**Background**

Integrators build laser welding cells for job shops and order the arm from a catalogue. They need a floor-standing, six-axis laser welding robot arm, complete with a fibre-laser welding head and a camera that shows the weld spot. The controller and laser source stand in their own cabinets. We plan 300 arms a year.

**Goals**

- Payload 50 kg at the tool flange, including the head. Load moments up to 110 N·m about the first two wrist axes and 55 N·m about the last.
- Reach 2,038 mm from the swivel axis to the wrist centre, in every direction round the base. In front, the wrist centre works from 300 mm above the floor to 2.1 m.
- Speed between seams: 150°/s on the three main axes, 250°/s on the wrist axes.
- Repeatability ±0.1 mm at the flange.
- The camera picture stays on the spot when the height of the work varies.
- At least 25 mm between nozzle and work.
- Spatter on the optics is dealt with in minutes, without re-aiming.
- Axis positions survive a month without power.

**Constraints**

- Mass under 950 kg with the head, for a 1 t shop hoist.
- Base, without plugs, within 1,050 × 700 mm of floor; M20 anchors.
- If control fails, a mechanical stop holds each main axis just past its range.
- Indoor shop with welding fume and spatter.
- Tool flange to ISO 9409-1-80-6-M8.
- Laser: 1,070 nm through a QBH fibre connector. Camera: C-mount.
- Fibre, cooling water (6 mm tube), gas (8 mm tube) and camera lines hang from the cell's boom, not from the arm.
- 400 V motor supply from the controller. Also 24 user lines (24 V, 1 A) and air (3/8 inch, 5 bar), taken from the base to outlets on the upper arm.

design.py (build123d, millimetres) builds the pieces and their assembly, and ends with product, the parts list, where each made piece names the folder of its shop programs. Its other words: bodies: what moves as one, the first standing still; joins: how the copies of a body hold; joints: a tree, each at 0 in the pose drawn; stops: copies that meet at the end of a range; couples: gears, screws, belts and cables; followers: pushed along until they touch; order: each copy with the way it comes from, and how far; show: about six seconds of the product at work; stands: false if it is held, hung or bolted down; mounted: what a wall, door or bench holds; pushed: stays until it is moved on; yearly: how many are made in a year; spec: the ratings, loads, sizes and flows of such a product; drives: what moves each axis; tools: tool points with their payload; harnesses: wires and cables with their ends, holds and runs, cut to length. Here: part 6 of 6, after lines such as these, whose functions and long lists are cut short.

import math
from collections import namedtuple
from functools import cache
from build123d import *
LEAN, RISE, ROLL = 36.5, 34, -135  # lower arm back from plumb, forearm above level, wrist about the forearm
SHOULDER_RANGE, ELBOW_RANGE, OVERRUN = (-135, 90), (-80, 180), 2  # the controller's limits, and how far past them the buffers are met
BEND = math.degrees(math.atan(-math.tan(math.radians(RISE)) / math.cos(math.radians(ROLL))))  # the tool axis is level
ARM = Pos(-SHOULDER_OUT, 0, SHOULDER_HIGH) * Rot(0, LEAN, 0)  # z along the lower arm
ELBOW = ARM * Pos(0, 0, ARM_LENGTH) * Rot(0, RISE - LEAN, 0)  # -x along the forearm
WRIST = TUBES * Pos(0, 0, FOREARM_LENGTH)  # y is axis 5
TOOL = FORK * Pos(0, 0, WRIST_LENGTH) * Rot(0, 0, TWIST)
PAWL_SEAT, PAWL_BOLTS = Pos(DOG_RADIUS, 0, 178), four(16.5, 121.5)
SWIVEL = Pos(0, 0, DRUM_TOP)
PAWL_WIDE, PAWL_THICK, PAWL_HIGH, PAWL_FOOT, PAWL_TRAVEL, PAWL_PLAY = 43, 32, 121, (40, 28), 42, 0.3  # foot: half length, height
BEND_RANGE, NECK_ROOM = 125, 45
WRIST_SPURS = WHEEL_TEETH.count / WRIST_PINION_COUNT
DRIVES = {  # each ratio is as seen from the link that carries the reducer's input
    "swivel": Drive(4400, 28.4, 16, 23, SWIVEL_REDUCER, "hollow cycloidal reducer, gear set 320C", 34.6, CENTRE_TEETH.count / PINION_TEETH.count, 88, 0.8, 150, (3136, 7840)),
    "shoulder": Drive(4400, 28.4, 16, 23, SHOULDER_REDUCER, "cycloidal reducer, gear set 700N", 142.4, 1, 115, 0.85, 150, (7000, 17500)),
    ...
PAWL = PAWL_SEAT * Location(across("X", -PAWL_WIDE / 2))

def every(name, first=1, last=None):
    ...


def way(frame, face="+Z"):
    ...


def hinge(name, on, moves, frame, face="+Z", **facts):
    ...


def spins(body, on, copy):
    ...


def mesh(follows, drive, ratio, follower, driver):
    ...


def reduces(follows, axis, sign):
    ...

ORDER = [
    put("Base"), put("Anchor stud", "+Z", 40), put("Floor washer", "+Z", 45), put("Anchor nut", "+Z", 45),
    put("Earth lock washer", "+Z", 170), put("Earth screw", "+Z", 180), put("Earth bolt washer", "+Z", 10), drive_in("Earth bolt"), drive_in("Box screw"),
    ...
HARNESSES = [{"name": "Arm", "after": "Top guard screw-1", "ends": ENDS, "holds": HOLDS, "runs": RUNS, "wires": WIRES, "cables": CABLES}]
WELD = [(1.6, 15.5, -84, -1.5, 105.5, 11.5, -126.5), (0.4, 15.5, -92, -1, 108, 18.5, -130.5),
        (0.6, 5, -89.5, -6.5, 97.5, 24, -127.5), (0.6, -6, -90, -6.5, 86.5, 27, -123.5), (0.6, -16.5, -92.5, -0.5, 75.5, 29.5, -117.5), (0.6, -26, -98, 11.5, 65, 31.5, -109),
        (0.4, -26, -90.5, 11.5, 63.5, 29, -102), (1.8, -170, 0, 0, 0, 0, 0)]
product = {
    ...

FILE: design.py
    "joints": [
        hinge("swivel", "base", "turret", SWIVEL, range=[-180, 180]),
        hinge("shoulder", "turret", "lower arm", ARM, "+Y", range=[limit - LEAN for limit in SHOULDER_RANGE]),
        hinge("elbow", "lower arm", "upper arm", ELBOW, "+Y", range=[limit + LEAN - RISE for limit in ELBOW_RANGE]),
        hinge("roll", "upper arm", "wrist", WRIST, range=[-360 - (ROLL + 180), 360 - (ROLL + 180)]),
        hinge("bend", "wrist", "fork", WRIST, "+Y", range=[-BEND_RANGE - BEND, BEND_RANGE - BEND]),
        hinge("twist", "fork", "flange", TOOL, range=[-360, 360]),
        {"name": "pawl", "type": "slide", "on": "base", "moves": "pawl", "at": PAWL_SEAT.position, "axis": way(PAWL, "+X"), "range": [-PAWL_TRAVEL, PAWL_TRAVEL]},
        spins("centre gear", "turret", "Centre gear"), spins("swivel rotor", "turret", "Swivel rotor"), spins("shoulder rotor", "turret", "Shoulder rotor"),
        *[spins(f"{axis} rotor", "upper arm", f"{axis.title()} rotor") for axis in ("elbow", "roll", "bend", "twist")],
        spins("roll tube", "upper arm", "Roll wheel"), spins("bend tube", "wrist", "Bend wheel"), spins("twist shaft", "wrist", "Twist wheel"),
        spins("bend stub", "wrist", "Bend stub"), spins("first cross shaft", "fork", "Cross shaft-1"), spins("idler", "fork", "Idler gear"),
        spins("second cross shaft", "fork", "Cross shaft-2"), spins("twist input", "fork", "Twist reducer input")],
    "stops": [{"joint": "pawl", "at": at, "between": ["Stop pawl-1", buffer]} for at, buffer in zip((-PAWL_TRAVEL, PAWL_TRAVEL), every("Swivel buffer"))],
    "followers": [{"joint": "pawl", "between": ["Stop pawl-1", "Turret-1"], "pushed": True}],
    "couples": [  # the motors of axes 5 and 6 also turn with the wrist axes before them, but a couple names one drive
        reduces("centre gear", "swivel", 1), mesh("swivel rotor", "centre gear", DRIVES["swivel"].spurs, "Swivel pinion", "Centre gear"),
        reduces("shoulder rotor", "shoulder", -1), reduces("elbow rotor", "elbow", 1),
        reduces("roll tube", "roll", -1), mesh("roll rotor", "roll tube", -WRIST_SPURS, "Roll pinion", "Roll wheel"),
        reduces("bend stub", "bend", -1), mesh("bend tube", "bend stub", 1, "Large mitre gear-1", "Large mitre gear-2"),
        mesh("bend rotor", "bend tube", -WRIST_SPURS, "Bend pinion", "Bend wheel"),
        reduces("twist input", "twist", -1), mesh("second cross shaft", "twist input", -1, "Small mitre gear-3", "Small mitre gear-4"),
        mesh("idler", "second cross shaft", -1, "Idler gear", "Cross gear-2"), mesh("first cross shaft", "idler", -1, "Cross gear-1", "Idler gear"),
        mesh("twist shaft", "first cross shaft", 1, "Small mitre gear-1", "Small mitre gear-2"),
        mesh("twist rotor", "twist shaft", -WRIST_SPURS, "Twist pinion", "Twist wheel")],
    "drives": [{"joint": axis, "by": [f"{axis.title()} stator-1", f"{axis.title()} rotor-1"], "speed": drive.speed, "brake": True,
                "rated": min(geared, drive.bears[0]), "peak": min(2 * geared, drive.bears[1]), **{"bend": {"with": "roll"}, "twist": {"with": "bend"}}.get(axis, {})}
               for axis, drive in DRIVES.items() for geared in [round(drive.torque * drive.ratio * drive.spurs * drive.efficiency)]],
    "tools": [{"on": "Tool flange-1", "at": TOOL.position, "payload_kg": 50}],
    "harnesses": HARNESSES,
    "order": ORDER,
    "show": [{"move": dict(zip(DRIVES, angles)), "seconds": seconds, "steady": seconds == 0.6} for seconds, *angles in WELD],
    "stands": False,
    "mounted": ["Base-1", *every("Anchor stud")],
    "spec": {"grams": 845000 + 10000,
             "loads": [{"on": "Tool flange-1", "newtons": 490, "way": [0, 0, -1], "at": TOOL.position}], "mates": [["Tool flange-1", "PCD 80"]]},
}
